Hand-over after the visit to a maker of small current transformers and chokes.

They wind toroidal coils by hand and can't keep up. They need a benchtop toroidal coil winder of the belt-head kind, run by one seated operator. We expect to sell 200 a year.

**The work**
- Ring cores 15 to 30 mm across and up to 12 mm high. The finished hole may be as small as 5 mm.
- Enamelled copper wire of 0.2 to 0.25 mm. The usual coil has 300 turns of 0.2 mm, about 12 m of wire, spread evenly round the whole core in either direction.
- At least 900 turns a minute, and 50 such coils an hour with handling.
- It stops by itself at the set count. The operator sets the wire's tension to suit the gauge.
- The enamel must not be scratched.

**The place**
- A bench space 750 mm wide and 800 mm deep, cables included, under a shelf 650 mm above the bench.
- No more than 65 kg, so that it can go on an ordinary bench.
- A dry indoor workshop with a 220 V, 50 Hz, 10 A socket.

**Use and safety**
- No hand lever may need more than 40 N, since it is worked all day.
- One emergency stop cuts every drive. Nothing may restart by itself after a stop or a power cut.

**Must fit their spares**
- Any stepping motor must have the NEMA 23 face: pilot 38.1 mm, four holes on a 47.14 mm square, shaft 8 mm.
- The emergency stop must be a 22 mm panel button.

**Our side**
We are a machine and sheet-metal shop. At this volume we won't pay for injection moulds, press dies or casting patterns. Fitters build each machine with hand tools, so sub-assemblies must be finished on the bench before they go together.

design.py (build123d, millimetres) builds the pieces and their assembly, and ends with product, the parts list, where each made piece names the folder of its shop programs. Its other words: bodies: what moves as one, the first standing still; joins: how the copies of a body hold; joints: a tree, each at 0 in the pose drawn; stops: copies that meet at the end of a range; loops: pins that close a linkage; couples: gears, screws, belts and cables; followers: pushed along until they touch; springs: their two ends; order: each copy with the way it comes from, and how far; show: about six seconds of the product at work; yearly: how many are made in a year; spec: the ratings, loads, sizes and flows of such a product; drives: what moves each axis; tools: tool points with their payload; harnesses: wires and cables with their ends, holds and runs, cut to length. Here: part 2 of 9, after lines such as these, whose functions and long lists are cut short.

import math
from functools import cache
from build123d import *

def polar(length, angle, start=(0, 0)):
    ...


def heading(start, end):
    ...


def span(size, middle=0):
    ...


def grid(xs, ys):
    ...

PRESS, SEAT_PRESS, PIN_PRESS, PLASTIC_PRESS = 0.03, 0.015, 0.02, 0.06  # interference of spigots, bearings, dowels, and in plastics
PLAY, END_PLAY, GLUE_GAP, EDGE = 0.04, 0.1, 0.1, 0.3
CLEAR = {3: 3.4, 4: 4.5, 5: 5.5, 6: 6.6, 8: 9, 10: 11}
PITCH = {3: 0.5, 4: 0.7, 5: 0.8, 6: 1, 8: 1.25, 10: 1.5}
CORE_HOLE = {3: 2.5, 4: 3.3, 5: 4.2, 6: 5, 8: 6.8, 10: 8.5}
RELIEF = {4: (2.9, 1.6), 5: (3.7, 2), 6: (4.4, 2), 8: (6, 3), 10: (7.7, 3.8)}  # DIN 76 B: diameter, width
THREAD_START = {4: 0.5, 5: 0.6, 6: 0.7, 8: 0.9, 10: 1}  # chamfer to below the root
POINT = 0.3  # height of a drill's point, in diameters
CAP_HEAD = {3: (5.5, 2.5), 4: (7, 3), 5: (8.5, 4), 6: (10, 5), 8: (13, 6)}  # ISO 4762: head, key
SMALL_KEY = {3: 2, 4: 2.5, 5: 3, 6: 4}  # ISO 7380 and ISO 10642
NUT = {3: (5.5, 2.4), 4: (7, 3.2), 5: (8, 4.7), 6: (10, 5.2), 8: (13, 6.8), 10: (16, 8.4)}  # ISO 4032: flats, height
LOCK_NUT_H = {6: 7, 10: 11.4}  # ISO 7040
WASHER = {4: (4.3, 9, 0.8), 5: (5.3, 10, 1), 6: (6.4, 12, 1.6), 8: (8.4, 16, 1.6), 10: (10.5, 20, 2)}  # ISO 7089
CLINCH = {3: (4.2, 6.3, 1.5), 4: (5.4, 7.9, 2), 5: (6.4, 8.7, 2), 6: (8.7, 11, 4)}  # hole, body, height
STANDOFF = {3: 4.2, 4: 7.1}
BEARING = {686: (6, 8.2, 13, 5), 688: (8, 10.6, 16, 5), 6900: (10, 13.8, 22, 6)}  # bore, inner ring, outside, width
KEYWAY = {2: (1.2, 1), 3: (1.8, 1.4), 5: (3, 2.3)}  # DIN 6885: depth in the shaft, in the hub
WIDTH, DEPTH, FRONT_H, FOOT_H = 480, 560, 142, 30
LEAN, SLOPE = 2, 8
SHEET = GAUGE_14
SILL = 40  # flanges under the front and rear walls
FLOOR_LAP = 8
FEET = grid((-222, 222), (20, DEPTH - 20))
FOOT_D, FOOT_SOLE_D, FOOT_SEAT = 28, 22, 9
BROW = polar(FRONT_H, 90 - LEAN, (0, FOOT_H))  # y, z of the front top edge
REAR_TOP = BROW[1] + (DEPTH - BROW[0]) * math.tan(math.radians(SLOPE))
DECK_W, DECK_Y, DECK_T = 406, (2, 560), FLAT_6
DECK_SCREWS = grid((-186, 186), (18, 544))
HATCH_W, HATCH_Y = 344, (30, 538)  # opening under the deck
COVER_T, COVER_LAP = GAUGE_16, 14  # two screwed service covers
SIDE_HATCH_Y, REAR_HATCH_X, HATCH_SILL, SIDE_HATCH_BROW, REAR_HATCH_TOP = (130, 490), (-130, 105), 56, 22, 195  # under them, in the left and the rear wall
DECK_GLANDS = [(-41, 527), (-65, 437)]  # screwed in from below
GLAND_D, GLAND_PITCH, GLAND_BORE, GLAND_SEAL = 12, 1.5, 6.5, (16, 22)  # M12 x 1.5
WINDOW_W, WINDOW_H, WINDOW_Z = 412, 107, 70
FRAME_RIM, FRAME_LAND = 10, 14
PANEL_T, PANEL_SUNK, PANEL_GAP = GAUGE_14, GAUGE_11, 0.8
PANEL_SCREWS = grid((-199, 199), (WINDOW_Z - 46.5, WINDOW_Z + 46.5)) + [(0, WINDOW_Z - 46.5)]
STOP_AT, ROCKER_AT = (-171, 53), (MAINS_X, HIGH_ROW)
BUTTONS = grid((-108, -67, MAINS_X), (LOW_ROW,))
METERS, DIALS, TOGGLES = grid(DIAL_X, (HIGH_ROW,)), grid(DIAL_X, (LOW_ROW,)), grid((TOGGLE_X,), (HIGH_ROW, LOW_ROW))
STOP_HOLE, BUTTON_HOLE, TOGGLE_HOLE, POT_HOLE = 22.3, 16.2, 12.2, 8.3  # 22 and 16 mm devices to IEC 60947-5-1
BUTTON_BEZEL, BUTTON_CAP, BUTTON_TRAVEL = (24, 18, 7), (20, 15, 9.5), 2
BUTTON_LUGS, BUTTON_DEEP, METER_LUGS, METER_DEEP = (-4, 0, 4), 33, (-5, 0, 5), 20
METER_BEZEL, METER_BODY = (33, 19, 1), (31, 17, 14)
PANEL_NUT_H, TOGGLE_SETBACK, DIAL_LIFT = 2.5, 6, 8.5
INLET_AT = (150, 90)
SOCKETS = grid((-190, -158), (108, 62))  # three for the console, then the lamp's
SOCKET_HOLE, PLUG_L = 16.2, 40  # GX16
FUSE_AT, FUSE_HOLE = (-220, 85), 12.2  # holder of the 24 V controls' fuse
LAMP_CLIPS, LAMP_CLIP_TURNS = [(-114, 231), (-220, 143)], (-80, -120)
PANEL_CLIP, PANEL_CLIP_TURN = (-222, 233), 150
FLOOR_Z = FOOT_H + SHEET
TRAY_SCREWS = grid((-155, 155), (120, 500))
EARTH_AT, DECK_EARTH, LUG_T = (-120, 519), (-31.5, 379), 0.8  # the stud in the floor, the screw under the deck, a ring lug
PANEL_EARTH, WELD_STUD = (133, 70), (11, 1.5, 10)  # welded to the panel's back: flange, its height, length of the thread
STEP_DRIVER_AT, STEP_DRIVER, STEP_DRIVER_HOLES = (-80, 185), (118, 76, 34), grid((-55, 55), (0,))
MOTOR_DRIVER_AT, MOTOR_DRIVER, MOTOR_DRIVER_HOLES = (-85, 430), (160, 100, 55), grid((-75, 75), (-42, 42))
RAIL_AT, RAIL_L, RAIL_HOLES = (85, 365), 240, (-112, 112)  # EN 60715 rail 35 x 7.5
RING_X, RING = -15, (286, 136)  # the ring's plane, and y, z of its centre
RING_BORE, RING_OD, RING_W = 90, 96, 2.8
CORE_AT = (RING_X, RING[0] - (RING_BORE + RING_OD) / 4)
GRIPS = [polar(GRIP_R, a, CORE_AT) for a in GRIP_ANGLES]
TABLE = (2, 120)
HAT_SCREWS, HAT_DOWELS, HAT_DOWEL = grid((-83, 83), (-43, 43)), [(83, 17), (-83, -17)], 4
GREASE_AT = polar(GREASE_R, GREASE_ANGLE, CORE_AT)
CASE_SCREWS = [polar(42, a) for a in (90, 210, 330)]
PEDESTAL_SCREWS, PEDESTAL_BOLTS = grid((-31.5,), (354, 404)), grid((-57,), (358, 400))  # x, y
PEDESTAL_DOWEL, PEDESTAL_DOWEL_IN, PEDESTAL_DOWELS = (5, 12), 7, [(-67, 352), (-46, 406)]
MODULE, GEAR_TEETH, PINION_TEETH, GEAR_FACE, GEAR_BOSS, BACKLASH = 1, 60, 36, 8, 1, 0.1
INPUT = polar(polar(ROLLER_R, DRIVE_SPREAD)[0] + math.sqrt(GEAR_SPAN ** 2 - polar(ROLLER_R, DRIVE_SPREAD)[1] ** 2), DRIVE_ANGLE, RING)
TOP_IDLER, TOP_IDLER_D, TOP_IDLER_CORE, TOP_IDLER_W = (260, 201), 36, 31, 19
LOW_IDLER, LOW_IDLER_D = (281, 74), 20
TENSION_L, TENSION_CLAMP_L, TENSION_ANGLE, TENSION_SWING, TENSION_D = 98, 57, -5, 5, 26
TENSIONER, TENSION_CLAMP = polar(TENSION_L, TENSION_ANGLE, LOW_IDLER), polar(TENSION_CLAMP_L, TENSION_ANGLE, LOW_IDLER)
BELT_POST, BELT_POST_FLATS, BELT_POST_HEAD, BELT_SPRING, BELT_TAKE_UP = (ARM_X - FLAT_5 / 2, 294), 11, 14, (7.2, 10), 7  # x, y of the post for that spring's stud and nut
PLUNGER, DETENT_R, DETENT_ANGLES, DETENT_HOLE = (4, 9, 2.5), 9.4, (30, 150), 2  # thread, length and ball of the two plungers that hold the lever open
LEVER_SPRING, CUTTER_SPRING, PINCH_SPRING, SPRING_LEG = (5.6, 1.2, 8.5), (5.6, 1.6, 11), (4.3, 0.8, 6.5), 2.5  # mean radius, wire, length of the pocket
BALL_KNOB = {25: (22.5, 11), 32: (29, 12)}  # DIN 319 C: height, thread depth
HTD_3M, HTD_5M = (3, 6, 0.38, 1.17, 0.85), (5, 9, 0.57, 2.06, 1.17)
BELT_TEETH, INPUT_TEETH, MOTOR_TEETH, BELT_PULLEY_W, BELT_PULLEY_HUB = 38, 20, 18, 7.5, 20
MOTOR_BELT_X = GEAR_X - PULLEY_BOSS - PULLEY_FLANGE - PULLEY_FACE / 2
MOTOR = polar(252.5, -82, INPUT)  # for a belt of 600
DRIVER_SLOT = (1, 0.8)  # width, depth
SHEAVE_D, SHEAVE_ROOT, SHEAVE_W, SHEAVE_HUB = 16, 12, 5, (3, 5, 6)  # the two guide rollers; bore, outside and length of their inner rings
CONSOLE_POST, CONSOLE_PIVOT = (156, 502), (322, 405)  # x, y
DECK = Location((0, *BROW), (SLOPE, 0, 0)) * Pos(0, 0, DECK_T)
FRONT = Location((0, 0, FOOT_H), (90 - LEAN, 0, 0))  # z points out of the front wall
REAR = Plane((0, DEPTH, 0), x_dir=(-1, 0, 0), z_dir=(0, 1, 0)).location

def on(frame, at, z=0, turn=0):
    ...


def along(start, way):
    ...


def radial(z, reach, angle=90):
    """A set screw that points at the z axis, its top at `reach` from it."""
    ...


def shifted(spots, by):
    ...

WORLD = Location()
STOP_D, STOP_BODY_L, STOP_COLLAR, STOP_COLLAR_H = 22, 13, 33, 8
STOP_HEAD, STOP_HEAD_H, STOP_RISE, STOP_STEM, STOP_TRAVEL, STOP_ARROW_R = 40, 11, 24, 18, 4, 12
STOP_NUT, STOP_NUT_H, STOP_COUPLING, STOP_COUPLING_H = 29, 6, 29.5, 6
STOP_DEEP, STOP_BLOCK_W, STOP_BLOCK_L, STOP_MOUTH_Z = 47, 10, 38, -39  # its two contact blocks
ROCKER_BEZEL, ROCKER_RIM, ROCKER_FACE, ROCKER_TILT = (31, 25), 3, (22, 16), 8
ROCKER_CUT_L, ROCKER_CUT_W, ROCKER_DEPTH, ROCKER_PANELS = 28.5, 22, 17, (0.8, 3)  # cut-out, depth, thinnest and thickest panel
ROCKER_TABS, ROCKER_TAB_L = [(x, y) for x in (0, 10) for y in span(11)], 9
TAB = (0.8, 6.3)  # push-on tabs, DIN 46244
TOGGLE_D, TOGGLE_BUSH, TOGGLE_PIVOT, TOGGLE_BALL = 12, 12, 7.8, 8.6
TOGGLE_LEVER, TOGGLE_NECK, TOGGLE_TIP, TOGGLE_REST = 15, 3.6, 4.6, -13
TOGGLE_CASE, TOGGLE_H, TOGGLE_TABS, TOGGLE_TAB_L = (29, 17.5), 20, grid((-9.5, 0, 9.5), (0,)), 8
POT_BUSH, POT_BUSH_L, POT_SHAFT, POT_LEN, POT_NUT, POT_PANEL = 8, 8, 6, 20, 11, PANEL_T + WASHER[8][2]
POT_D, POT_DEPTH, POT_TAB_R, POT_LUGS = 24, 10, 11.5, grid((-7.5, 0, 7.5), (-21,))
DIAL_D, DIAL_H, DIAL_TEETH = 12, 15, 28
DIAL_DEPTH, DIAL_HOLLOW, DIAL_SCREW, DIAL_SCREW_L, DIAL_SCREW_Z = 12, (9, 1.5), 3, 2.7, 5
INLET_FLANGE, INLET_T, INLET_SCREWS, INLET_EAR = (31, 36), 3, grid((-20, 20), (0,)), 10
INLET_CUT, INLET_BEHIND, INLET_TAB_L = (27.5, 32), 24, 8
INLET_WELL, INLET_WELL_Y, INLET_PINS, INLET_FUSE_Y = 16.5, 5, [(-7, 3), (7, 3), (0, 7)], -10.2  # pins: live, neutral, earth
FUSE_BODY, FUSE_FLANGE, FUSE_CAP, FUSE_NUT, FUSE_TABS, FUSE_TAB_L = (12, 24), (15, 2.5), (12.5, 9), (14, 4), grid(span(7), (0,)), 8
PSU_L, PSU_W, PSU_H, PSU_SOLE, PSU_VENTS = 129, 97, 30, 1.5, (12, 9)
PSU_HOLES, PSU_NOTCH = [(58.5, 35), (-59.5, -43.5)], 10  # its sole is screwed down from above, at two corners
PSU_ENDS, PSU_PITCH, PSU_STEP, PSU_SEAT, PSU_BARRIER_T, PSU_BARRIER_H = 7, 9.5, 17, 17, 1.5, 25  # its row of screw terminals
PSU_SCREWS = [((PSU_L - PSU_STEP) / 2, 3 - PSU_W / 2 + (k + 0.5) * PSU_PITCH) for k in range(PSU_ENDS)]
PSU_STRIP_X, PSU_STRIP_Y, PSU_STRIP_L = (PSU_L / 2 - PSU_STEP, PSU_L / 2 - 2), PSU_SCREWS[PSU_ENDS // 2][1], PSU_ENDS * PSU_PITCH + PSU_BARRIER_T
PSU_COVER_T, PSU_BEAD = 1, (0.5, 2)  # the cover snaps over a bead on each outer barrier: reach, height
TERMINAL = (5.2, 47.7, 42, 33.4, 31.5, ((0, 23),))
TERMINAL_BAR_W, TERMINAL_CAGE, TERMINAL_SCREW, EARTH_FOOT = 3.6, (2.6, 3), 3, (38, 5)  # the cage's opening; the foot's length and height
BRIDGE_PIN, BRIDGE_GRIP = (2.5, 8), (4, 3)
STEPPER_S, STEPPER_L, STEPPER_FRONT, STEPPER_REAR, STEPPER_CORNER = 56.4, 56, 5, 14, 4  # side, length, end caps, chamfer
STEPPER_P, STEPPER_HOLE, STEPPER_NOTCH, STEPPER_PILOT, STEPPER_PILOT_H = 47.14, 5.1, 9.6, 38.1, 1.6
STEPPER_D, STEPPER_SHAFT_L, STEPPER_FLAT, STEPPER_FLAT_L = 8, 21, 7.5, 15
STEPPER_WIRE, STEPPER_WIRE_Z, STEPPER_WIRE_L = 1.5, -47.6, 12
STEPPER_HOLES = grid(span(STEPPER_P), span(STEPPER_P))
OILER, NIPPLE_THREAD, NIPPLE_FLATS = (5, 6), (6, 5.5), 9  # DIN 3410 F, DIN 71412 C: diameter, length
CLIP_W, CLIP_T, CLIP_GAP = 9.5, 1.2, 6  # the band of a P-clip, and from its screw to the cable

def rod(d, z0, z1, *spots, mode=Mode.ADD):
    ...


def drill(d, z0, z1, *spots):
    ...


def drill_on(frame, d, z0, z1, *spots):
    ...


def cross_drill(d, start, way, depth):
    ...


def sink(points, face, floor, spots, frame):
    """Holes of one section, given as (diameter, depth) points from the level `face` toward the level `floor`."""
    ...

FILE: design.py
def through(d, z0, z1, *spots, lead=EDGE):
    """A bore with a lead-in at each end."""
    sink([(d + 2 * lead, 0), (d, lead), (d, z1 - z0 - lead), (d + 2 * lead, z1 - z0), (0, z1 - z0)], z0, z1, spots, WORLD)


def blind_drill(d, face, floor, *spots, frame=WORLD):
    depth = abs(floor - face)
    sink([(d, 0), (d, depth), (0, depth + POINT * d)], face, floor, spots, frame)


def blind_finish(d, pilot, run_out, face, floor, spots, frame, lead):
    depth = abs(floor - face)
    mouth = [(d + 2 * lead, 0)] if lead else []
    sink([*mouth, (d, lead), (d, depth), (pilot, depth), (pilot, depth + run_out), (0, depth + run_out + POINT * pilot)], face, floor, spots, frame)


def blind_tap(d, face, floor, *spots, frame=WORLD, lead=0.2, pitches=2):
    """The core hole runs that many pitches past the tap."""
    blind_finish(d, CORE_HOLE[d], pitches * PITCH[d], face, floor, spots, frame, lead)


def blind_ream(d, face, floor, *spots, frame=WORLD, lead=0.2):
    """The drill runs on past the reamer."""
    blind_finish(d, round(d - 0.2, 1), 0.6, face, floor, spots, frame, lead)


def countersink(size, frame, *spots):
    """For an ISO 10642 head that lies flush with the frame's plane."""
    with Locations(*[on(frame, at) for at in spots]):
        Cone(size / 2, 1.12 * size, 0.62 * size, align=(Align.CENTER, Align.CENTER, Align.MAX), mode=Mode.SUBTRACT)


def block(xs, ys, zs, mode=Mode.ADD):
    with Locations(tuple(sum(v) / 2 for v in (xs, ys, zs))):
        Box(*(abs(v[1] - v[0]) for v in (xs, ys, zs)), mode=mode)


def pocket(xs, ys, zs):
    block(xs, ys, zs, Mode.SUBTRACT)


def prism(sketch, z0, z1, frame=WORLD, mode=Mode.ADD):
    extrude(frame * Pos(0, 0, z0) * sketch, z1 - z0, dir=Plane(frame).z_dir, mode=mode)


def cut_out(sketch, z0, z1, frame=WORLD):
    prism(sketch, z0, z1, frame, Mode.SUBTRACT)


def spanner_flats(across, zs):
    for side in (-1, 1):
        pocket((side * across / 2, side * across), span(2 * across), zs)


def driver_slot(d, end):
    pocket(span(2 * d), span(DRIVER_SLOT[0]), (end - DRIVER_SLOT[1], end))


def tabs(end, root, *spots):
    """Push-on tabs that point down, each with the hole for its receptacle's detent."""
    for x, y in spots:
        block(span(TAB[0], x), span(TAB[1], y), (end, root))
        drill_on(Plane.YZ.location, 1.7, *span(TAB[0], x), (y, end + 3.5))


def shaft_keyway(d, key, length, z):
    cut_out(Rot(0, 0, 90) * slot(length, key), d / 2 - KEYWAY[key][0], d / 2, Pos(0, 0, z) * Plane.YZ.location)


def keyed_bore(d, key, z0, z1):
    through(d, z0, z1)
    pocket((0, d / 2 + KEYWAY[key][1]), span(key), (z0, z1))


# ================================================================ sketches
def outline(points, radius=0):
    if sum(a[0] * b[1] - b[0] * a[1] for a, b in zip(points, [*points[1:], points[0]])) < 0:
        points = points[::-1]
    with BuildSketch() as sketch:
        Polygon(*points, align=None)
        if radius:
            fillet(sketch.vertices(), radius)
    return sketch.sketch


def oblong(xs, ys, radius=0):
    return outline([(xs[0], ys[0]), (xs[1], ys[0]), (xs[1], ys[1]), (xs[0], ys[1])], radius)


def window(size, at=(0, 0), radius=0, gap=0):
    return oblong(span(size[0] + 2 * gap, at[0]), span(size[1] + 2 * gap, at[1]), radius)


def slot(length, width):
    with BuildSketch() as sketch:
        SlotOverall(length, width)
    return sketch.sketch


def strap(width, *points):
    """A bar with round ends through the points."""
    with BuildSketch() as sketch:
        for a, b in zip(points, points[1:]):
            with Locations(((a[0] + b[0]) / 2, (a[1] + b[1]) / 2)):
                SlotCenterToCenter(math.dist(a, b), width, rotation=heading(a, b))
    return sketch.sketch


def dowel_slot(width, first, second):
    """For the second of two dowels: it points at the first, so that their distance may scatter."""
    return strap(width, *[polar(reach, heading(first, second), second) for reach in span(1)])


def arc_slot(radius, start, end, width):
    with BuildSketch() as sketch:
        SlotArc(Edge.make_three_point_arc(*[polar(radius, a) for a in (start, (start + end) / 2, end)]), width)
    return sketch.sketch


def hexagon(flats):
    return outline([polar(flats / math.sqrt(3), a) for a in range(0, 360, 60)])


def figures(count, height, pitch):
    """A row of seven-segment figures, each bar with pointed ends."""
    bar = height / 10
    step = (height - bar) / 2
    half = [(step / 2 - 0.2 - bar / 2, -bar / 2), (step / 2 - 0.2, 0), (step / 2 - 0.2 - bar / 2, bar / 2)]
    segment = outline([*half, *[(-x, -y) for x, y in half]])
    with BuildSketch() as sketch, GridLocations(pitch, 0, count, 1):
        with GridLocations(0, step, 1, 3):
            add(segment)
        with GridLocations(step, step, 2, 2):
            add(segment, rotation=90)
    return sketch.sketch


def section(*points):
    """Half of a turned piece, from (diameter, z) points."""
    return Plane.XZ * outline([(d / 2, z) for d, z in points])


def stepped(start, *steps, bore=0, edge=EDGE):
    """Half of a stepped shaft from z = start upward; each step is (diameter, z of its end). edge: the chamfer of both ends, or a pair."""
    points, z = [], start
    for d, end in steps:
        points += [(d, z), (d, end)]
        z = end
    if edge:
        (d0, z0), (d1, z1), (low, high) = points[0], points[-1], edge if isinstance(edge, tuple) else (edge, edge)
        points = [(d0 - 2 * low, z0), (d0, z0 + low), *points[1:-1], (d1, z1 - high), (d1 - 2 * high, z1)]
    return section((bore, start), *points, (bore, z))


def thread_to(d, shoulder):
    """Steps of a thread that ends in a relief under a shoulder."""
    return (d, shoulder - RELIEF[d][1]), (RELIEF[d][0], shoulder)


def thread_from(d, shoulder, end):
    """Steps of a thread that stands on a shoulder."""
    return (RELIEF[d][0], shoulder + RELIEF[d][1]), (d, end)


def folded(points, thickness):
    """Section of a sheet whose face runs through the points, its metal on the left, bent to an inside radius of one thickness."""
    ways = [heading(a, b) for a, b in zip(points, points[1:])]
    turns = [(b - a + 180) % 360 - 180 for a, b in zip(ways, ways[1:])]
    other = [polar(thickness, ways[0] + 90, points[0]),
             *[polar(thickness / math.cos(math.radians(t / 2)), w + 90 + t / 2, p) for p, w, t in zip(points[1:], ways, turns)],
             polar(thickness, ways[-1] + 90, points[-1])]
    with BuildSketch() as sketch:
        add(outline([*points, *other[::-1]]))
        for near, far, turn in zip(points[1:], other[1:], turns):
            for corner, radius in zip((far, near) if turn > 0 else (near, far), (thickness, 2 * thickness)):
                fillet(sketch.vertices().sort_by_distance((*corner, 0))[0], radius)
    return sketch.sketch


def spur_teeth(teeth):
    """Involute outline, 20 degrees, with a tooth on the x axis."""
    pitch_r = MODULE * teeth / 2
    base_r, root_r, tip_r = pitch_r * math.cos(math.radians(20)), pitch_r - 1.25 * MODULE, pitch_r + MODULE
    involute = lambda r: math.tan(math.acos(base_r / r)) - math.acos(base_r / r)
    half = lambda r: math.degrees((math.pi * MODULE - BACKLASH) / (4 * pitch_r) + involute(pitch_r) - involute(max(r, base_r)))
    flank = [max(base_r, root_r), pitch_r, tip_r]
    edges = []
    for k in range(teeth):
        a, step = k * 360 / teeth, 360 / teeth
        for side in (-1, 1):
            edges.append(Edge.make_three_point_arc(*[polar(r, a + side * half(r)) for r in flank]))
            if root_r < base_r:
                edges.append(Edge.make_line(polar(root_r, a + side * half(root_r)), polar(base_r, a + side * half(base_r))))
        edges.append(Edge.make_three_point_arc(*[polar(tip_r, a + s * half(tip_r)) for s in (-1, 0, 1)]))
        edges.append(Edge.make_three_point_arc(*[polar(root_r, a + b) for b in (half(root_r), step / 2, step - half(root_r))]))
    return Face(Wire(edges))


def pitch_radius(belt, teeth):
    return belt[0] * teeth / (2 * math.pi)


def pulley_teeth(belt, teeth):
    """Outline of a round-tooth pulley, with a groove on the x axis."""
    pitch, _, land, tooth, _ = belt
    outside, groove = pitch_radius(belt, teeth) - land, 0.35 * pitch
    with BuildSketch() as sketch:
        Circle(outside)
        with PolarLocations(outside - tooth - 0.1 + groove, teeth):
            Circle(groove, mode=Mode.SUBTRACT)
        fillet([v for v in sketch.vertices() if abs(math.hypot(v.X, v.Y) - outside) < 1e-4], pitch / 10)
    return sketch.sketch


def belt_wraps(wheels):
    """For wheels (centre, pitch radius; negative where the belt's back bears) in clockwise order: the angle at which the belt runs on to each, and its wrap."""
    leaves = [heading(a, b) + math.degrees(math.acos((ra - rb) / math.dist(a, b))) for (a, ra), (b, rb) in zip(wheels, [*wheels[1:], wheels[0]])]
    return [(leaves[k - 1], (leaves[k - 1] - leaves[k]) % 360 - (360 if r < 0 else 0)) for k, (_, r) in enumerate(wheels)]


def belt_lengths(wheels):
    """Pitch length on each wheel and of the free run after it."""
    return [(r * math.radians(wrap), math.sqrt(math.dist(a, b) ** 2 - (r - rb) ** 2))
            for (a, r), (b, rb), (_, wrap) in zip(wheels, [*wheels[1:], wheels[0]], belt_wraps(wheels))]


def belt_outline(belt, wheels):
    """A toothed belt round the wheels, its teeth in the grooves of the first."""
    pitch, _, land, tooth, back = belt
    wraps, lengths = belt_wraps(wheels), belt_lengths(wheels)
    whole = sum(map(sum, lengths))

    def point(s, out):
        s %= whole
        for (centre, r), (start, wrap), (arc, run) in zip(wheels, wraps, lengths):
            if s <= arc:
                return polar(r + out, start - wrap * s / arc, centre)
            if s <= arc + run + 1e-6:
                return polar(s - arc, start - wrap - 90, polar(r + out, start - wrap, centre))
            s -= arc + run

    arcs = [[polar(r + back, start - wrap * f, centre) for f in (0, 0.5, 1)] for (centre, r), (start, wrap) in zip(wheels, wraps)]
    rim = Wire([e for a, b in zip(arcs, [*arcs[1:], arcs[0]]) for e in (Edge.make_three_point_arc(*a), Edge.make_line(a[2], b[0]))])
    count, first = round(whole / pitch), wheels[0][1] * math.radians(wraps[0][0]) % pitch
    form = [(-0.3 * pitch, 0), (-0.13 * pitch, tooth), (0.13 * pitch, tooth), (0.3 * pitch, 0)]
    return Face(rim, [Wire.make_polygon([point(first + k * whole / count + s, -land - h) for k in range(count) for s, h in form])])


ON_TEETH = HTD_3M[2] + HTD_3M[3]  # plain idlers bear on the belt's teeth
TENSION_WHEELS = [(INPUT, pitch_radius(HTD_3M, BELT_TEETH)), (TENSIONER, TENSION_D / 2 + ON_TEETH), (LOW_IDLER, LOW_IDLER_D / 2 + ON_TEETH),
                  (RING, -RING_OD / 2 - HTD_3M[4]), (TOP_IDLER, TOP_IDLER_D / 2 + ON_TEETH)]
MOTOR_WHEELS = [(INPUT, pitch_radius(HTD_5M, INPUT_TEETH)), (MOTOR, pitch_radius(HTD_5M, MOTOR_TEETH))]
MOTOR_TURN = belt_wraps(MOTOR_WHEELS)[1][0] - math.degrees(
    (MOTOR_WHEELS[0][1] * math.radians(belt_wraps(MOTOR_WHEELS)[0][0]) - sum(belt_lengths(MOTOR_WHEELS)[0])) % HTD_5M[0] / MOTOR_WHEELS[1][1])


# ================================================================ standard parts
@cache
def make_cap_screw(d, length):
    head, key = CAP_HEAD[d]
    with BuildPart() as screw:
        revolve(stepped(-length, (d, 0), (head, d), edge=0.1 * d), Axis.Z)
        cut_out(hexagon(key), 0.45 * d, d)
    return screw.part


@cache
def make_button_screw(d, length):
    with BuildPart() as screw:
        with BuildSketch(Plane.XZ):
            with BuildLine():
                Polyline((0.38 * d, 0.55 * d), (0, 0.55 * d), (0, -length), (0.4 * d, -length), (d / 2, 0.1 * d - length), (d / 2, 0), (0.95 * d, 0), (0.95 * d, 0.08 * d))
                ThreePointArc((0.95 * d, 0.08 * d), (0.71 * d, 0.37 * d), (0.38 * d, 0.55 * d))
            make_face()
        revolve(axis=Axis.Z)
        cut_out(hexagon(0.95 * SMALL_KEY[d]), 0.15 * d, d)
    return screw.part


@cache
def make_sunk_screw(d, length):
    with BuildPart() as screw:
        revolve(section((0, -length), (0.8 * d, -length), (d, 0.1 * d - length), (d, -0.62 * d), (2.24 * d, 0), (0, 0)), Axis.Z)
        cut_out(hexagon(SMALL_KEY[d]), -0.44 * d, 0)
    return screw.part


@cache
def make_set_screw(d, length):
    with BuildPart() as screw:
        revolve(stepped(-length, (d, 0), edge=0.1 * d), Axis.Z)
        cut_out(hexagon(d / 2), -min(0.39 * length, 0.6 * d), 0)
    return screw.part


@cache
def make_nut(d, flats=None, height=None):
    flats, height = flats or NUT[d][0], height or NUT[d][1]
    with BuildPart() as nut:
        revolve(stepped(0, (1.16 * flats, height), bore=d, edge=min(0.08 * flats, 0.3 * height)), Axis.Z)
        prism(hexagon(flats), 0, height, mode=Mode.INTERSECT)
    return nut.part


@cache
def make_lock_nut(d):
    with BuildPart() as nut:
        add(make_nut(d))
        revolve(section((d, NUT[d][1]), (0.94 * NUT[d][0], NUT[d][1]), (0.8 * NUT[d][0], LOCK_NUT_H[d]), (d, LOCK_NUT_H[d])), Axis.Z)
    return nut.part


@cache
def make_sleeve(bore, outside, length):
    """Washers, standoffs and coil springs."""
    with BuildPart() as sleeve:
        rod(outside, 0, length)
        drill(bore, 0, length)
    return sleeve.part


@cache
def make_bush(bore, outside, length):
    with BuildPart() as bush:
        revolve(stepped(0, (outside, length)), Axis.Z)
        through(bore, 0, length, lead=0.2)
    return bush.part


def make_washer(d):
    return make_sleeve(*WASHER[d])


@cache
def make_inner_ring(number):
    bore, middle, _, width = BEARING[number]
    with BuildPart() as ring:
        rod(middle, 0, width)
        through(bore, 0, width, lead=0.2)
    return ring.part


@cache
def make_outer_ring(number):
    _, middle, outside, width = BEARING[number]
    with BuildPart() as ring:
        revolve(stepped(0, (outside, width), bore=middle + 0.1, edge=0.2), Axis.Z)
    return ring.part


@cache
def make_clinch_nut(d):
    hole, body, height = CLINCH[d]
    with BuildPart() as nut:
        revolve(stepped(-0.9, (hole, 0), (body, height), bore=d, edge=0), Axis.Z)
    return nut.part


@cache
def make_dowel(d, length):
    with BuildPart() as pin:
        revolve(stepped(0, (d, length)), Axis.Z)
    return pin.part


@cache
def make_weld_stud():
    flange, height, length = WELD_STUD
    with BuildPart() as stud:
        revolve(stepped(-height, (flange, 0), (5, length), edge=(0.1, 0.5)), Axis.Z)
    return stud.part


@cache
def make_key(size, length):
    with BuildPart() as key:
        extrude(Rot(0, 0, 90) * slot(length, size), size)
    return key.part


@cache
def make_ball_knob(d):
    height, depth = BALL_KNOB[d]
    with BuildPart() as knob:
        with Locations((0, 0, height - d / 2)):
            Sphere(d / 2)
        split(bisect_by=Plane.XY)
        drill(6, 0, depth)
    return knob.part


@cache
def make_torsion_spring(radius, wire, length):
    """The coils as a ring, with a leg along the axis at each end."""
    with BuildPart() as spring:
        add(make_sleeve(2 * radius - wire - 0.1, 2 * radius + wire + 0.1, length))
        rod(wire, -SPRING_LEG, 0, (radius, 0))
        rod(wire, length, length + SPRING_LEG, (-radius, 0))
    return spring.part


@cache
def make_gland(grip=GLAND_BORE):
    """Its seal is drawn closed to the diameter `grip`."""
    with BuildPart() as gland:
        revolve(section((0, -8), (GLAND_D, -8), (GLAND_D, 5.5), (16.7, 5.5), (16.7, GLAND_SEAL[0]), (12, GLAND_SEAL[1]), (0, GLAND_SEAL[1])), Axis.Z)
        prism(hexagon(15), 0, 3.5)
        drill(GLAND_BORE, -8, GLAND_SEAL[0])
        drill(grip, *GLAND_SEAL)
    return gland.part


@cache
def make_ball_oiler():
    """Its face lies on z = 0; the oil can's spout pushes the ball off its seat."""
    d, length = OILER
    with BuildPart() as oiler:
        revolve(stepped(-length, (d, 0), bore=2.4), Axis.Z)
        drill(3.6, -length, -0.6)
        with Locations((0, 0, -1.3)):
            Sphere(1.5)
    return oiler.part


@cache
def make_grease_nipple():
    """Angled; its head points along x."""
    (d, length), head = NIPPLE_THREAD, along((0, 0, 8.5), (1, 0, 0))
    with BuildPart() as nipple:
        revolve(stepped(-length, (d, 0), (8, 13), edge=(THREAD_START[d], 1)), Axis.Z)
        prism(hexagon(NIPPLE_FLATS), 0, 4.5)
        add(head * revolve(section((0, 0), (4.8, 0), (4.8, 7.5), (6.5, 9), (6.5, 10), (3.6, 12), (0, 12)), Axis.Z, mode=Mode.PRIVATE))
        drill(2.5, -length, 10)
        drill_on(head, 2, 0, 12)
    return nipple.part


def clip_eye(d):
    """Where a cable of this diameter lies in its P-clip."""
    return along((CLIP_GAP + d / 2, 0, CLIP_T + d / 2), (0, 1, 0))


@cache
def make_cable_clip(d):
    """A P-clip, drawn shut; its screw stands at the origin."""
    with BuildPart() as clip:
        rod(CLIP_W, 0, 2 * CLIP_T)
        block((0, CLIP_GAP + d / 2), span(CLIP_W), (0, 2 * CLIP_T))
        with Locations(clip_eye(d)):
            rod(d + 2 * CLIP_T, *span(CLIP_W))
            drill(d, *span(CLIP_W))
        drill(CLEAR[4], 0, 2 * CLIP_T)
    return clip.part


@cache
def make_wire_eyelet(bore, shank, flange, length):
    """Its flange lies on z = 0."""
    with BuildPart() as eyelet:
        revolve(stepped(1.5 - length, (shank, 0), (flange, 1.5), bore=bore), Axis.Z)
        fillet(eyelet.edges().filter_by(GeomType.CIRCLE).group_by(SortBy.RADIUS)[0], 0.9)
    return eyelet.part


@cache
def make_guide_roller():
    """About its mid-plane."""
    with BuildPart() as roller:
        revolve(stepped(-SHEAVE_W / 2, (SHEAVE_D, SHEAVE_W / 2), bore=SHEAVE_HUB[1] + PLAY, edge=0.2), Axis.Z)
        revolve(section(*grid((SHEAVE_D,), span(SHEAVE_W - 1)), *grid((SHEAVE_ROOT,), span(-0.4))), Axis.Z, mode=Mode.SUBTRACT)
    return roller.part


@cache
def make_ball_plunger():
    """Its face lies on z = 0 and looks down; the ball is drawn pressed in."""
    d, length, ball = PLUNGER
    with BuildPart() as plunger:
        revolve(stepped(0, (d, length)), Axis.Z)
        with Locations((0, 0, ball / 2 - END_PLAY)):
            Sphere(ball / 2)
        driver_slot(d, length)
    return plunger.part


@cache
def make_fuse_holder():
    """Its flange lies on z = 0; the fuse comes out with the cap."""
    d, length = FUSE_BODY
    with BuildPart() as holder:
        revolve(stepped(-length, (d, 0), FUSE_FLANGE, FUSE_CAP), Axis.Z)
        driver_slot(*FUSE_CAP)
        tabs(-length - FUSE_TAB_L, -length, *FUSE_TABS)
    return holder.part


# ================================================================ bought units
@cache
def make_stop_body():
    with BuildPart() as body:
        revolve(stepped(-STOP_BODY_L, (STOP_D, 0), (STOP_COLLAR, STOP_COLLAR_H), edge=0), Axis.Z)
        fillet(body.edges().group_by(Axis.Z)[-1], 1.2)
        drill(STOP_STEM + 0.3, STOP_COLLAR_H - STOP_TRAVEL - 1, STOP_COLLAR_H)
    return body.part


@cache
def make_stop_head():
    with BuildPart() as head:
        rod(STOP_HEAD, STOP_RISE - STOP_HEAD_H, STOP_RISE)
        fillet(head.edges().group_by(Axis.Z)[-1], 3)
        fillet(head.edges().group_by(Axis.Z)[0], 1.5)
        rod(STOP_STEM, STOP_COLLAR_H - 0.8, STOP_RISE - STOP_HEAD_H)
        for a in (0, 120, 240):  # moulded arrows show the way to release it
            tip = outline([polar(STOP_ARROW_R - 2, a), polar(STOP_ARROW_R + 2, a), polar(STOP_ARROW_R, a - 22)])
            cut_out(arc_slot(STOP_ARROW_R, a, a + 70, 1.8) + tip, STOP_RISE - 0.5, STOP_RISE)
    return head.part


@cache
def make_stop_nut():
    zs = (-PANEL_T - STOP_NUT_H, -PANEL_T)
    with BuildPart() as nut:
        rod(STOP_NUT, *zs)
        drill(3, *zs, *[polar(STOP_NUT / 2, a) for a in range(0, 360, 30)])
        drill(STOP_D, *zs)
    return nut.part


@cache
def make_stop_contacts():
    """The wires go in at the ends of the blocks; their screws are turned from behind."""
    top, screws = -STOP_BODY_L - STOP_COUPLING_H, grid(span(STOP_BLOCK_W), span(STOP_BLOCK_L - 10))
    with BuildPart() as contacts:
        prism(window((STOP_COUPLING, STOP_COUPLING), radius=2), top, -STOP_BODY_L)
        for x in span(STOP_BLOCK_W):
            block(span(STOP_BLOCK_W - 0.3, x), span(STOP_BLOCK_L), (-STOP_DEEP, top))
        for x, y in grid(span(STOP_BLOCK_W), span(STOP_BLOCK_L)):
            pocket(span(4.5, x), span(12, y), span(4.5, STOP_MOUTH_Z))
        drill(6.5, -STOP_DEEP, 3 - STOP_DEEP, *screws)
        rod(5.5, 1 - STOP_DEEP, 3 - STOP_DEEP, *screws)
        for x, y in screws:
            pocket(span(6, x), span(DRIVER_SLOT[0], y), span(2 * DRIVER_SLOT[1], 1 - STOP_DEEP))
    return contacts.part


@cache
def make_rocker_housing():
    (thin, thick), side = ROCKER_PANELS, ROCKER_CUT_L / 2
    catch = [(side - 0.2, -thin), (side + 0.1, -thin), (side + 0.6, -thick), (side - 0.2, -11)]  # its slope takes every panel
    with BuildPart() as housing:
        extrude(window(ROCKER_BEZEL, radius=1.5), ROCKER_RIM)
        chamfer(housing.edges().group_by(Axis.Z)[-1], 1)
        prism(window((ROCKER_CUT_L, ROCKER_CUT_W), gap=-0.15), -ROCKER_DEPTH, 0)
        for sign in (-1, 1):
            prism(outline([(sign * x, z) for x, z in catch]), *span(10), Plane.XZ.location)
        cut_out(window(ROCKER_FACE, gap=0.15), -5, ROCKER_RIM)
        drill_on(Plane.XZ.location, 1.3, *span(ROCKER_FACE[1] + 2.2), (0, ROCKER_RIM / 2))  # the rocker's pivots snap in here
        tabs(-ROCKER_DEPTH - ROCKER_TAB_L, -ROCKER_DEPTH, *ROCKER_TABS)
    return housing.part


@cache
def make_rocker():
    """Drawn switched off."""
    length, width = ROCKER_FACE
    hollow = (0, ROCKER_RIM / 2 + 0.3)
    face = [polar(length, ROCKER_TILT, hollow), hollow, polar(length, 180 - ROCKER_TILT, hollow)]
    pivot = Location((0, 0, ROCKER_RIM / 2), (0, -ROCKER_TILT, 0)) * Plane.XZ.location
    with BuildPart() as rocker:
        with Locations(pivot):
            rod(length, *span(width))
        prism(outline([*face, (-length, -2), (length, -2)]), *span(width), pivot, Mode.INTERSECT)
        with Locations(pivot):
            rod(1.2, *span(width + 2))
    return rocker.part


@cache
def make_toggle_bush():
    with BuildPart() as bush:
        prism(window(TOGGLE_CASE), -0.6, 0)  # covers the case
        rod(TOGGLE_D, 0, TOGGLE_BUSH)
        chamfer(bush.edges().group_by(Axis.Z)[-1], 0.8)
        pocket(span(1.8, TOGGLE_D / 2), span(2), (0.5, TOGGLE_BUSH))  # keyway for a tabbed washer
        drill(TOGGLE_BALL + 0.1, TOGGLE_PIVOT - TOGGLE_BALL / 2 - 0.5, TOGGLE_BUSH)
    return bush.part


@cache
def make_toggle_case():
    with BuildPart() as case:
        prism(window(TOGGLE_CASE, gap=-0.2), -TOGGLE_H, -0.6)
        chamfer(case.edges().group_by(Axis.Z)[0], 1.2)
        tabs(-TOGGLE_H - TOGGLE_TAB_L, -TOGGLE_H, *TOGGLE_TABS)
    return case.part


@cache
def make_toggle_lever():
    reach = TOGGLE_LEVER - TOGGLE_TIP / 2
    with BuildPart() as lever:
        with Locations(Location((0, 0, TOGGLE_PIVOT), (0, TOGGLE_REST, 0))):
            Sphere(TOGGLE_BALL / 2)
            Cone(TOGGLE_NECK / 2, TOGGLE_TIP / 2, reach, align=(Align.CENTER, Align.CENTER, Align.MIN))
            with Locations((0, 0, reach)):
                Sphere(TOGGLE_TIP / 2)
    return lever.part


@cache
def make_pot_body():
    with BuildPart() as body:
        revolve(stepped(-POT_DEPTH, (POT_D, 0), (POT_BUSH, POT_BUSH_L), edge=(0.6, EDGE)), Axis.Z)
        block(span(21.5), (-17, 0), (-3.3, -1.9))  # the track's board, with the lugs riveted on
        for x, y in POT_LUGS:
            block(span(2.2, x), (y - 1, 0), (-3.8, -3.3))
        drill(1.2, -3.8, -3.3, *POT_LUGS)
        block(span(0.9, POT_TAB_R), span(2.4), (-0.5, 1.5))  # keeps it from turning in the panel
        drill(POT_SHAFT + 0.12, -1.5, POT_BUSH_L)
    return body.part


@cache
def make_pot_shaft():
    with BuildPart() as shaft:
        revolve(stepped(-1.4, (POT_SHAFT, POT_LEN), edge=(0.1, 0.5)), Axis.Z)
    return shaft.part


@cache
def make_pot_nut():
    with BuildPart() as nut:
        rod(POT_NUT + 1.6, POT_PANEL, POT_PANEL + 0.5)
        prism(hexagon(POT_NUT), POT_PANEL + 0.5, POT_PANEL + PANEL_NUT_H)
        drill(POT_BUSH, POT_PANEL, POT_PANEL + PANEL_NUT_H)
    return nut.part


@cache
def make_dial_knob():
    with BuildPart() as knob:
        rod(DIAL_D, 0, DIAL_H)
        chamfer(knob.edges().group_by(Axis.Z)[-1], 0.6)
        with BuildSketch(Plane.XY.offset(1.5)):
            with PolarLocations(DIAL_D / 2, DIAL_TEETH, 180 / DIAL_TEETH):
                Rectangle(0.5, 0.5, rotation=45)
        extrude(amount=DIAL_H - 4, mode=Mode.SUBTRACT)  # fine straight knurl
        drill(DIAL_HOLLOW[0], 0, DIAL_HOLLOW[1])
        drill(POT_SHAFT + 0.06, 0, DIAL_DEPTH)
        cross_drill(DIAL_SCREW, (0, 0, DIAL_SCREW_Z), (0, -1, 0), DIAL_D)
        pocket(span(0.8), (2.4, DIAL_D / 2), (DIAL_H - 0.3, DIAL_H))  # pointer
    return knob.part


DIAL_SCREW_SEAT = radial(DIAL_SCREW_Z, POT_SHAFT / 2 + DIAL_SCREW_L, 270)


@cache
def make_dial_screw():
    with BuildPart() as screw:
        with Locations(DIAL_SCREW_SEAT):
            rod(DIAL_SCREW, -DIAL_SCREW_L, 0)
        cut_out(hexagon(DIAL_SCREW / 2), -DIAL_SCREW_L / 2, 0, DIAL_SCREW_SEAT)
    return screw.part


@cache
def make_mains_inlet():
    floor, drawer = INLET_T - INLET_WELL, (0, INLET_FUSE_Y)
    well = [(-12.3, -8.3), (12.3, -8.3), (12.3, 3.3), (7.3, 8.3), (-7.3, 8.3), (-12.3, 3.3)]
    with BuildPart() as inlet:
        with BuildSketch():
            RectangleRounded(*INLET_FLANGE, 2)
            with Locations(*INLET_SCREWS):
                Circle(INLET_EAR / 2)
            make_hull()
        extrude(amount=INLET_T)
        prism(window(INLET_CUT, radius=2.3, gap=-0.2), -INLET_BEHIND, 0)
        cut_out(outline(shifted(well, (0, INLET_WELL_Y))), floor, INLET_T)
        for at in INLET_PINS:
            prism(window((2, 4), at), floor, floor + 15)
        tabs(-INLET_BEHIND - INLET_TAB_L, -INLET_BEHIND, *INLET_PINS)
        drill(CLEAR[3], 0, INLET_T, *INLET_SCREWS)
        countersink(3, Pos(0, 0, INLET_T), *INLET_SCREWS)
        cut_out(window((24, 8), drawer) - window((23, 7), drawer) + window((7, 2), (0, INLET_FUSE_Y + 3)), INLET_T - 1.5, INLET_T)  # round the fuse drawer
    return inlet.part


@cache
def make_power_supply():
    edge = PSU_STRIP_X[0]
    with BuildPart() as supply:
        block((-PSU_L / 2, edge), span(PSU_W), (0, PSU_H))
        block(span(PSU_L), span(PSU_W), (0, PSU_SOLE))
        with Locations(Plane.YZ):
            rod(5, edge, edge + 4, (PSU_W / 2 - 5, PSU_H / 2))  # trims the output voltage
        with Locations((-PSU_STEP / 2, 0)), GridLocations(8, 8, *PSU_VENTS):
            drill(5, PSU_H - 1, PSU_H)
        cut_out(window((PSU_NOTCH, PSU_NOTCH), PSU_HOLES[1]), PSU_SOLE, PSU_H)
        drill(CLEAR[3], 0, PSU_SOLE, *PSU_HOLES)
    return supply.part


@cache
def make_supply_terminals():
    (reach, height), heads = PSU_BEAD, PSU_SEAT + 2.5
    with BuildPart() as terminals:
        block(PSU_STRIP_X, span(PSU_STRIP_L, PSU_STRIP_Y), (PSU_SOLE, PSU_BARRIER_H))
        block(PSU_STRIP_X, span(PSU_STRIP_L + 2 * reach, PSU_STRIP_Y), (PSU_BARRIER_H - height, PSU_BARRIER_H))
        for x, y in PSU_SCREWS:
            pocket(PSU_STRIP_X, span(PSU_PITCH - PSU_BARRIER_T, y), (PSU_SEAT, PSU_BARRIER_H))
            rod(6.6, PSU_SEAT, heads, (x, y))
            pocket(span(5.7, x), span(DRIVER_SLOT[0], y), (heads - DRIVER_SLOT[1], heads))
    return terminals.part


@cache
def make_terminal_cover():
    (reach, height), xs = PSU_BEAD, (PSU_STRIP_X[0] + 0.2, PSU_STRIP_X[1])
    skirt = PSU_BARRIER_H - height - 2
    with BuildPart() as cover:
        block(xs, span(PSU_STRIP_L + 2 * (reach + PSU_COVER_T), PSU_STRIP_Y), (skirt, PSU_BARRIER_H + PSU_COVER_T))
        pocket(xs, span(PSU_STRIP_L + 0.1, PSU_STRIP_Y), (skirt, PSU_BARRIER_H))
        pocket(xs, span(PSU_STRIP_L + 2 * reach + 0.1, PSU_STRIP_Y), (PSU_BARRIER_H - height - 0.05, PSU_BARRIER_H))
        chamfer(cover.edges().filter_by(Axis.X).group_by(Axis.Z)[0].sort_by(Axis.Y)[1:3], 0.8)
    return cover.part


def stepper_body(z0, z1, notched=True):
    """A length of the motor; behind the flange its corners are notched for the screws."""
    with BuildPart() as body:
        block(span(STEPPER_S), span(STEPPER_S), (z0, z1))
        chamfer(body.edges().filter_by(Axis.Z), STEPPER_CORNER)
        for x, y in STEPPER_HOLES if notched else ():
            cut_out(strap(STEPPER_NOTCH, (x, y), (2 * x, 2 * y)), z0, z1)
    return body.part


@cache
def make_stepper_caps():
    with BuildPart() as caps:
        add(stepper_body(-STEPPER_FRONT, 0, notched=False))
        rod(STEPPER_PILOT, 0, STEPPER_PILOT_H)
        drill(STEPPER_D + 0.2, 1 - STEPPER_FRONT, STEPPER_PILOT_H)
        drill(14.4, 1, STEPPER_PILOT_H)  # in front of the bearing
        drill(STEPPER_HOLE, -STEPPER_FRONT, 0, *STEPPER_HOLES)
        add(stepper_body(-STEPPER_L, STEPPER_REAR - STEPPER_L))
        pocket(span(4 * STEPPER_WIRE + 1.5), span(4, -STEPPER_S / 2), span(STEPPER_WIRE + 1.5, STEPPER_WIRE_Z))  # where the leads come out
    return caps.part


@cache
def make_stepper_stator():
    return stepper_body(STEPPER_REAR - STEPPER_L, -STEPPER_FRONT)


@cache
def make_stepper_shaft():
    with BuildPart() as shaft:
        revolve(stepped(1.2 - STEPPER_FRONT, (STEPPER_D, STEPPER_SHAFT_L), edge=(0.1, 0.5)), Axis.Z)
        pocket(span(STEPPER_D), (STEPPER_FLAT - STEPPER_D / 2, STEPPER_D), (STEPPER_SHAFT_L - STEPPER_FLAT_L, STEPPER_SHAFT_L))
    return shaft.part


@cache
def make_stepper_leads():
    """Their stubs at the rear cap."""
    with BuildPart() as leads:
        with Locations(Plane.XZ.offset(STEPPER_S / 2)):
            rod(STEPPER_WIRE, -2, STEPPER_WIRE_L, *[(k * (STEPPER_WIRE + 0.1), STEPPER_WIRE_Z) for k in (-1.5, -0.5, 0.5, 1.5)])
    return leads.part


@cache
def make_rail_device(width, height, depth, nose, shoulder, mouths):
    """Clips on a 35 mm rail that runs along x; the wires go in at +y and -y."""
    with BuildPart() as case:
        block(span(width), span(height), (0, shoulder + 5.5))
        block(span(width), span(nose), (0, depth + 5.5))
        pocket(span(width), span(32), (0, 5.5))
        pocket(span(width), span(35.2), (4.3, 5.5))
        mouth = min(width - 1.6, 6)
        for (x, z), side in grid(mouths, (-1, 1)):
            pocket(span(mouth, x), span(16, side * height / 2), span(6, z))
            drill(mouth, shoulder + 2.5, shoulder + 5.5, (x, side * (height + nose) / 4))  # the well of its screw
        if len(mouths) < 2:  # the socket of a terminal's bridge, or of an end stop's screw
            drill(BRIDGE_PIN[0], depth + 5 - BRIDGE_PIN[1], depth + 5.5)
    return case.part


@cache
def make_terminal_bar(earthed=False):
    """The current bar of a rail terminal, with a screw clamp at each end and a socket for the bridge. An earth terminal's has a foot that grips the rail."""
    _, height, depth, nose, shoulder, ((_, z),) = TERMINAL
    with BuildPart() as bar:
        block(span(TERMINAL_BAR_W), span(height - 2), (z - 3, z - TERMINAL_CAGE[1] / 2))
        for side in (-1, 1):
            cage = (side * (height / 2 - 8), side * (height / 2 - 1))
            block(span(TERMINAL_BAR_W), cage, span(6, z))
            pocket(span(TERMINAL_CAGE[0]), cage, span(TERMINAL_CAGE[1], z))
            rod(TERMINAL_SCREW, z + 3, shoulder + 2.5, (0, side * (height + nose) / 4))
        block(span(TERMINAL_BAR_W), span(TERMINAL_BAR_W), (z - 3, depth + 2))
        drill(BRIDGE_PIN[0], depth + 5 - BRIDGE_PIN[1], depth + 2)
        if earthed:
            block(span(TERMINAL_BAR_W), span(TERMINAL_BAR_W), (5.5, z))
            block(span(TERMINAL_BAR_W), span(EARTH_FOOT[0]), span(EARTH_FOOT[1], 5))
            pocket(span(TERMINAL_BAR_W), span(32), (0, 5.5))
            pocket(span(TERMINAL_BAR_W), span(35), (4.5, 5.5))  # EN 60715
    return bar.part


@cache
def make_terminal_housing(earthed=False):
    with BuildPart() as housing:
        add(make_rail_device(*TERMINAL))
        add(make_terminal_bar(earthed), mode=Mode.SUBTRACT)
    return housing.part


@cache
def make_panel_socket():
    """GX16, its flange on the wall's inside."""
    with BuildPart() as socket:
        revolve(stepped(-7.5, (13.5, -2.5), (19, 0), (16, 11.5)), Axis.Z)
        drill(13, 0.5, 11.5)
    return socket.part


@cache
def make_cable_plug():
    """GX16, drawn on its socket's origin."""
    with BuildPart() as plug:
        revolve(section((0, 1), (12.9, 1), (12.9, 11.5), (16, 11.5), (16, 4.5), (19, 4.5), (19, 15), (16, 15), (16, 28), (11, 32), (11, PLUG_L), (0, PLUG_L)), Axis.Z)
    return plug.part


# ================================================================ cabinet
SIDE_CORNERS = [(DEPTH, FOOT_H), (DEPTH, REAR_TOP), BROW, (0, FOOT_H)]
HOOD_PLAN = [(DEPTH - SILL, FOOT_H), *SIDE_CORNERS, (SILL, FOOT_H)]
LEFT_WALL = Plane.YZ.offset(-WIDTH / 2).location  # z points into the cabinet

def side_hatch(lap=0):
    """Corners of the opening in the left wall, or of an outline that much larger. Its top follows the deck."""
    ys, rise = (SIDE_HATCH_Y[0] - lap, SIDE_HATCH_Y[1] + lap), math.tan(math.radians(SLOPE))
    return [*grid(ys, (HATCH_SILL - lap,)), *[(y, REAR_TOP - (DEPTH - y) * rise - SIDE_HATCH_BROW + lap) for y in ys[::-1]]]


def rear_hatch(lap=0):
    xs = (REAR_HATCH_X[0] - lap, REAR_HATCH_X[1] + lap)
    return [*grid(xs, (HATCH_SILL - lap,)), *grid(xs[::-1], (REAR_HATCH_TOP + lap,))]


SIDE_COVER_SCREWS, REAR_COVER_SCREWS = side_hatch(COVER_LAP / 2), rear_hatch(COVER_LAP / 2)
SIDE_COVER_SCREWS += [(sum(SIDE_HATCH_Y) / 2, (a[1] + b[1]) / 2) for a, b in (SIDE_COVER_SCREWS[:2], SIDE_COVER_SCREWS[2:])]


def panel_window(gap=0):
    return window((WINDOW_W, WINDOW_H), (0, WINDOW_Z), 1.5, gap)


@cache
def make_cabinet_hood():
    """Front wall, top and rear wall in one sheet, with a sill folded under each wall."""
    with BuildPart() as hood:
        prism(folded(HOOD_PLAN, SHEET), *span(WIDTH - 2 * SHEET), Plane.YZ.location)
        cut_out(oblong(span(HATCH_W), HATCH_Y, 6), -2 * DECK_T, 0, DECK)
        drill_on(DECK, CLINCH[5][0], -2 * DECK_T, 0, *DECK_SCREWS)
        cut_out(panel_window(), -2 * SHEET, SHEET, FRONT)
        drill(CLINCH[6][0], FOOT_H, FLOOR_Z, *FEET)
        cut_out(window(INLET_CUT, INLET_AT, 1), -SHEET, 0, REAR)  # IEC C14 inlet
        drill_on(REAR, CLEAR[3], -SHEET, 0, *shifted(INLET_SCREWS, INLET_AT))
        drill_on(REAR, SOCKET_HOLE, -SHEET, 0, *SOCKETS)
        drill_on(REAR, FUSE_HOLE, -SHEET, 0, FUSE_AT)
        drill_on(REAR, CLINCH[4][0], -SHEET, 0, *LAMP_CLIPS, PANEL_CLIP, *REAR_COVER_SCREWS)
        cut_out(outline(rear_hatch(), 6), -SHEET, 0, REAR)
    return hood.part


@cache
def make_cabinet_side():
    with BuildPart() as side:
        extrude(outline(SIDE_CORNERS, 2 * SHEET), SHEET)
    return side.part


@cache
def make_service_side():
    with BuildPart() as side:
        add(make_cabinet_side())
        cut_out(outline(side_hatch(), 6), 0, SHEET)
        drill(CLINCH[4][0], 0, SHEET, *SIDE_COVER_SCREWS)
    return side.part


@cache
def make_side_cover():
    """Over the 24 V supply, the drivers, the motors' plugs and the screws that tension the motor belt."""
    with BuildPart() as cover:
        prism(outline(side_hatch(COVER_LAP), 5), -COVER_T, 0)
        drill(CLEAR[4], -COVER_T, 0, *SIDE_COVER_SCREWS)
    return cover.part


@cache
def make_rear_cover():
    """Over the rail with earth terminals and breaker, and over the sensors' plugs, with the vents."""
    with BuildPart() as cover:
        extrude(outline(rear_hatch(COVER_LAP), 5), COVER_T)
        drill(CLEAR[4], 0, COVER_T, *REAR_COVER_SCREWS)
        for x in range(REAR_HATCH_X[0] + 12, REAR_HATCH_X[1], 14):
            cut_out(strap(4, (x, 70), (x, 115)) + strap(4, (x, 135), (x, 180)), 0, COVER_T)
    return cover.part


@cache
def make_cabinet_floor():
    with BuildPart() as floor:
        block(span(WIDTH - 2 * SHEET), (SILL - FLOOR_LAP, DEPTH - SILL + FLOOR_LAP), (0, SHEET))
        drill(STANDOFF[4], 0, SHEET, *TRAY_SCREWS)
        drill(5, 0, SHEET, EARTH_AT)
    return floor.part


@cache
def make_recess_frame():
    with BuildPart() as frame:
        extrude(panel_window(FRAME_RIM), PANEL_SUNK)
        cut_out(panel_window(), 0, PANEL_SUNK)
    return frame.part


@cache
def make_panel_frame():
    with BuildPart() as frame:
        extrude(panel_window(FRAME_RIM - 4), SHEET)
        cut_out(panel_window(-FRAME_LAND), 0, SHEET)
        drill(CLINCH[3][0], 0, SHEET, *PANEL_SCREWS)
    return frame.part


@cache
def make_front_panel():
    with BuildPart() as panel:
        prism(panel_window(-PANEL_GAP), -PANEL_T, 0)
        for d, spots in ((CLEAR[3], PANEL_SCREWS), (STOP_HOLE, [STOP_AT]), (BUTTON_HOLE, BUTTONS), (TOGGLE_HOLE, TOGGLES), (POT_HOLE, DIALS),
                         (3, shifted(DIALS, (0, POT_TAB_R)))):
            drill(d, -PANEL_T, 0, *spots)
        cut_out(window((ROCKER_CUT_L + 0.2, ROCKER_CUT_W), ROCKER_AT), -PANEL_T, 0)
        for at in METERS:
            cut_out(window(METER_BODY, at, gap=0.1), -PANEL_T, 0)
    return panel.part


@cache
def make_deck():
    with BuildPart() as deck:
        prism(oblong(span(DECK_W), DECK_Y, 3), -DECK_T, 0)
        drill(CLEAR[5], -DECK_T, 0, *DECK_SCREWS)
        countersink(5, WORLD, *DECK_SCREWS)
        for d, spots in ((6, [*shifted(HAT_SCREWS, TABLE), *PEDESTAL_SCREWS, GREASE_AT]), (HAT_DOWEL - PIN_PRESS, shifted(HAT_DOWELS, TABLE)), (5, shifted(CASE_SCREWS, CORE_AT) + [DECK_EARTH]),
                         (PEDESTAL_DOWEL[0] - PIN_PRESS, PEDESTAL_DOWELS), (CLEAR[8], PEDESTAL_BOLTS + [CONSOLE_POST]), (CLEAR[5], [BELT_POST]), (11, GRIPS), (GLAND_D, DECK_GLANDS)):
            drill(d, -DECK_T, 0, *spots)
        cut_out(oblong(span(15, MOTOR_BELT_X), (344, 393), 4), -DECK_T, 0)  # for the motor belt
    return deck.part


@cache
def make_rubber_foot():
    with BuildPart() as foot:
        revolve(section((6.4, 0), (FOOT_D, 0), (FOOT_SOLE_D, -FOOT_H), (12, -FOOT_H), (12, -FOOT_SEAT), (6.4, -FOOT_SEAT)), Axis.Z)
        fillet(foot.edges().group_by(Axis.Z)[0].sort_by(SortBy.RADIUS)[-1], 2)
    return foot.part


@cache
def make_button_body():
    """16 mm push button with an oblong bezel."""
    with BuildPart() as body:
        extrude(window(BUTTON_BEZEL, radius=2), BUTTON_BEZEL[2])
        cut_out(window(BUTTON_CAP, radius=1.5, gap=0.1), 1.5, BUTTON_BEZEL[2])
        rod(16, -14, 0)
        rod(15, -26, -14)
        for x in BUTTON_LUGS:
            block(span(0.5, x), span(2.8), (-BUTTON_DEEP, -26))
    return body.part


@cache
def make_button_cap():
    with BuildPart() as cap:
        prism(window(BUTTON_CAP, radius=1.5), 1.5 + BUTTON_TRAVEL, BUTTON_CAP[2])
        fillet(cap.edges().group_by(Axis.Z)[-1], 0.8)
    return cap.part


@cache
def make_panel_meter():
    with BuildPart() as meter:
        extrude(window(METER_BEZEL, radius=0.5), METER_BEZEL[2])
        prism(window(METER_BODY), -METER_BODY[2], 0)
        block(span(METER_BODY[0] + 1.2), span(6), (-PANEL_T - 2, -PANEL_T - 0.05))  # its two catches
        for x in METER_LUGS:
            block(span(0.5, x), span(2.8), (-METER_DEEP, -METER_BODY[2]))
        cut_out(figures(3, 12, 9), METER_BEZEL[2] - 0.3, METER_BEZEL[2])
    return meter.part


# ================================================================ electrics
DRIVER_SCREWS = shifted(STEP_DRIVER_HOLES, STEP_DRIVER_AT) + shifted(MOTOR_DRIVER_HOLES, MOTOR_DRIVER_AT)
RAIL_SCREWS = shifted(grid((0,), RAIL_HOLES), RAIL_AT)
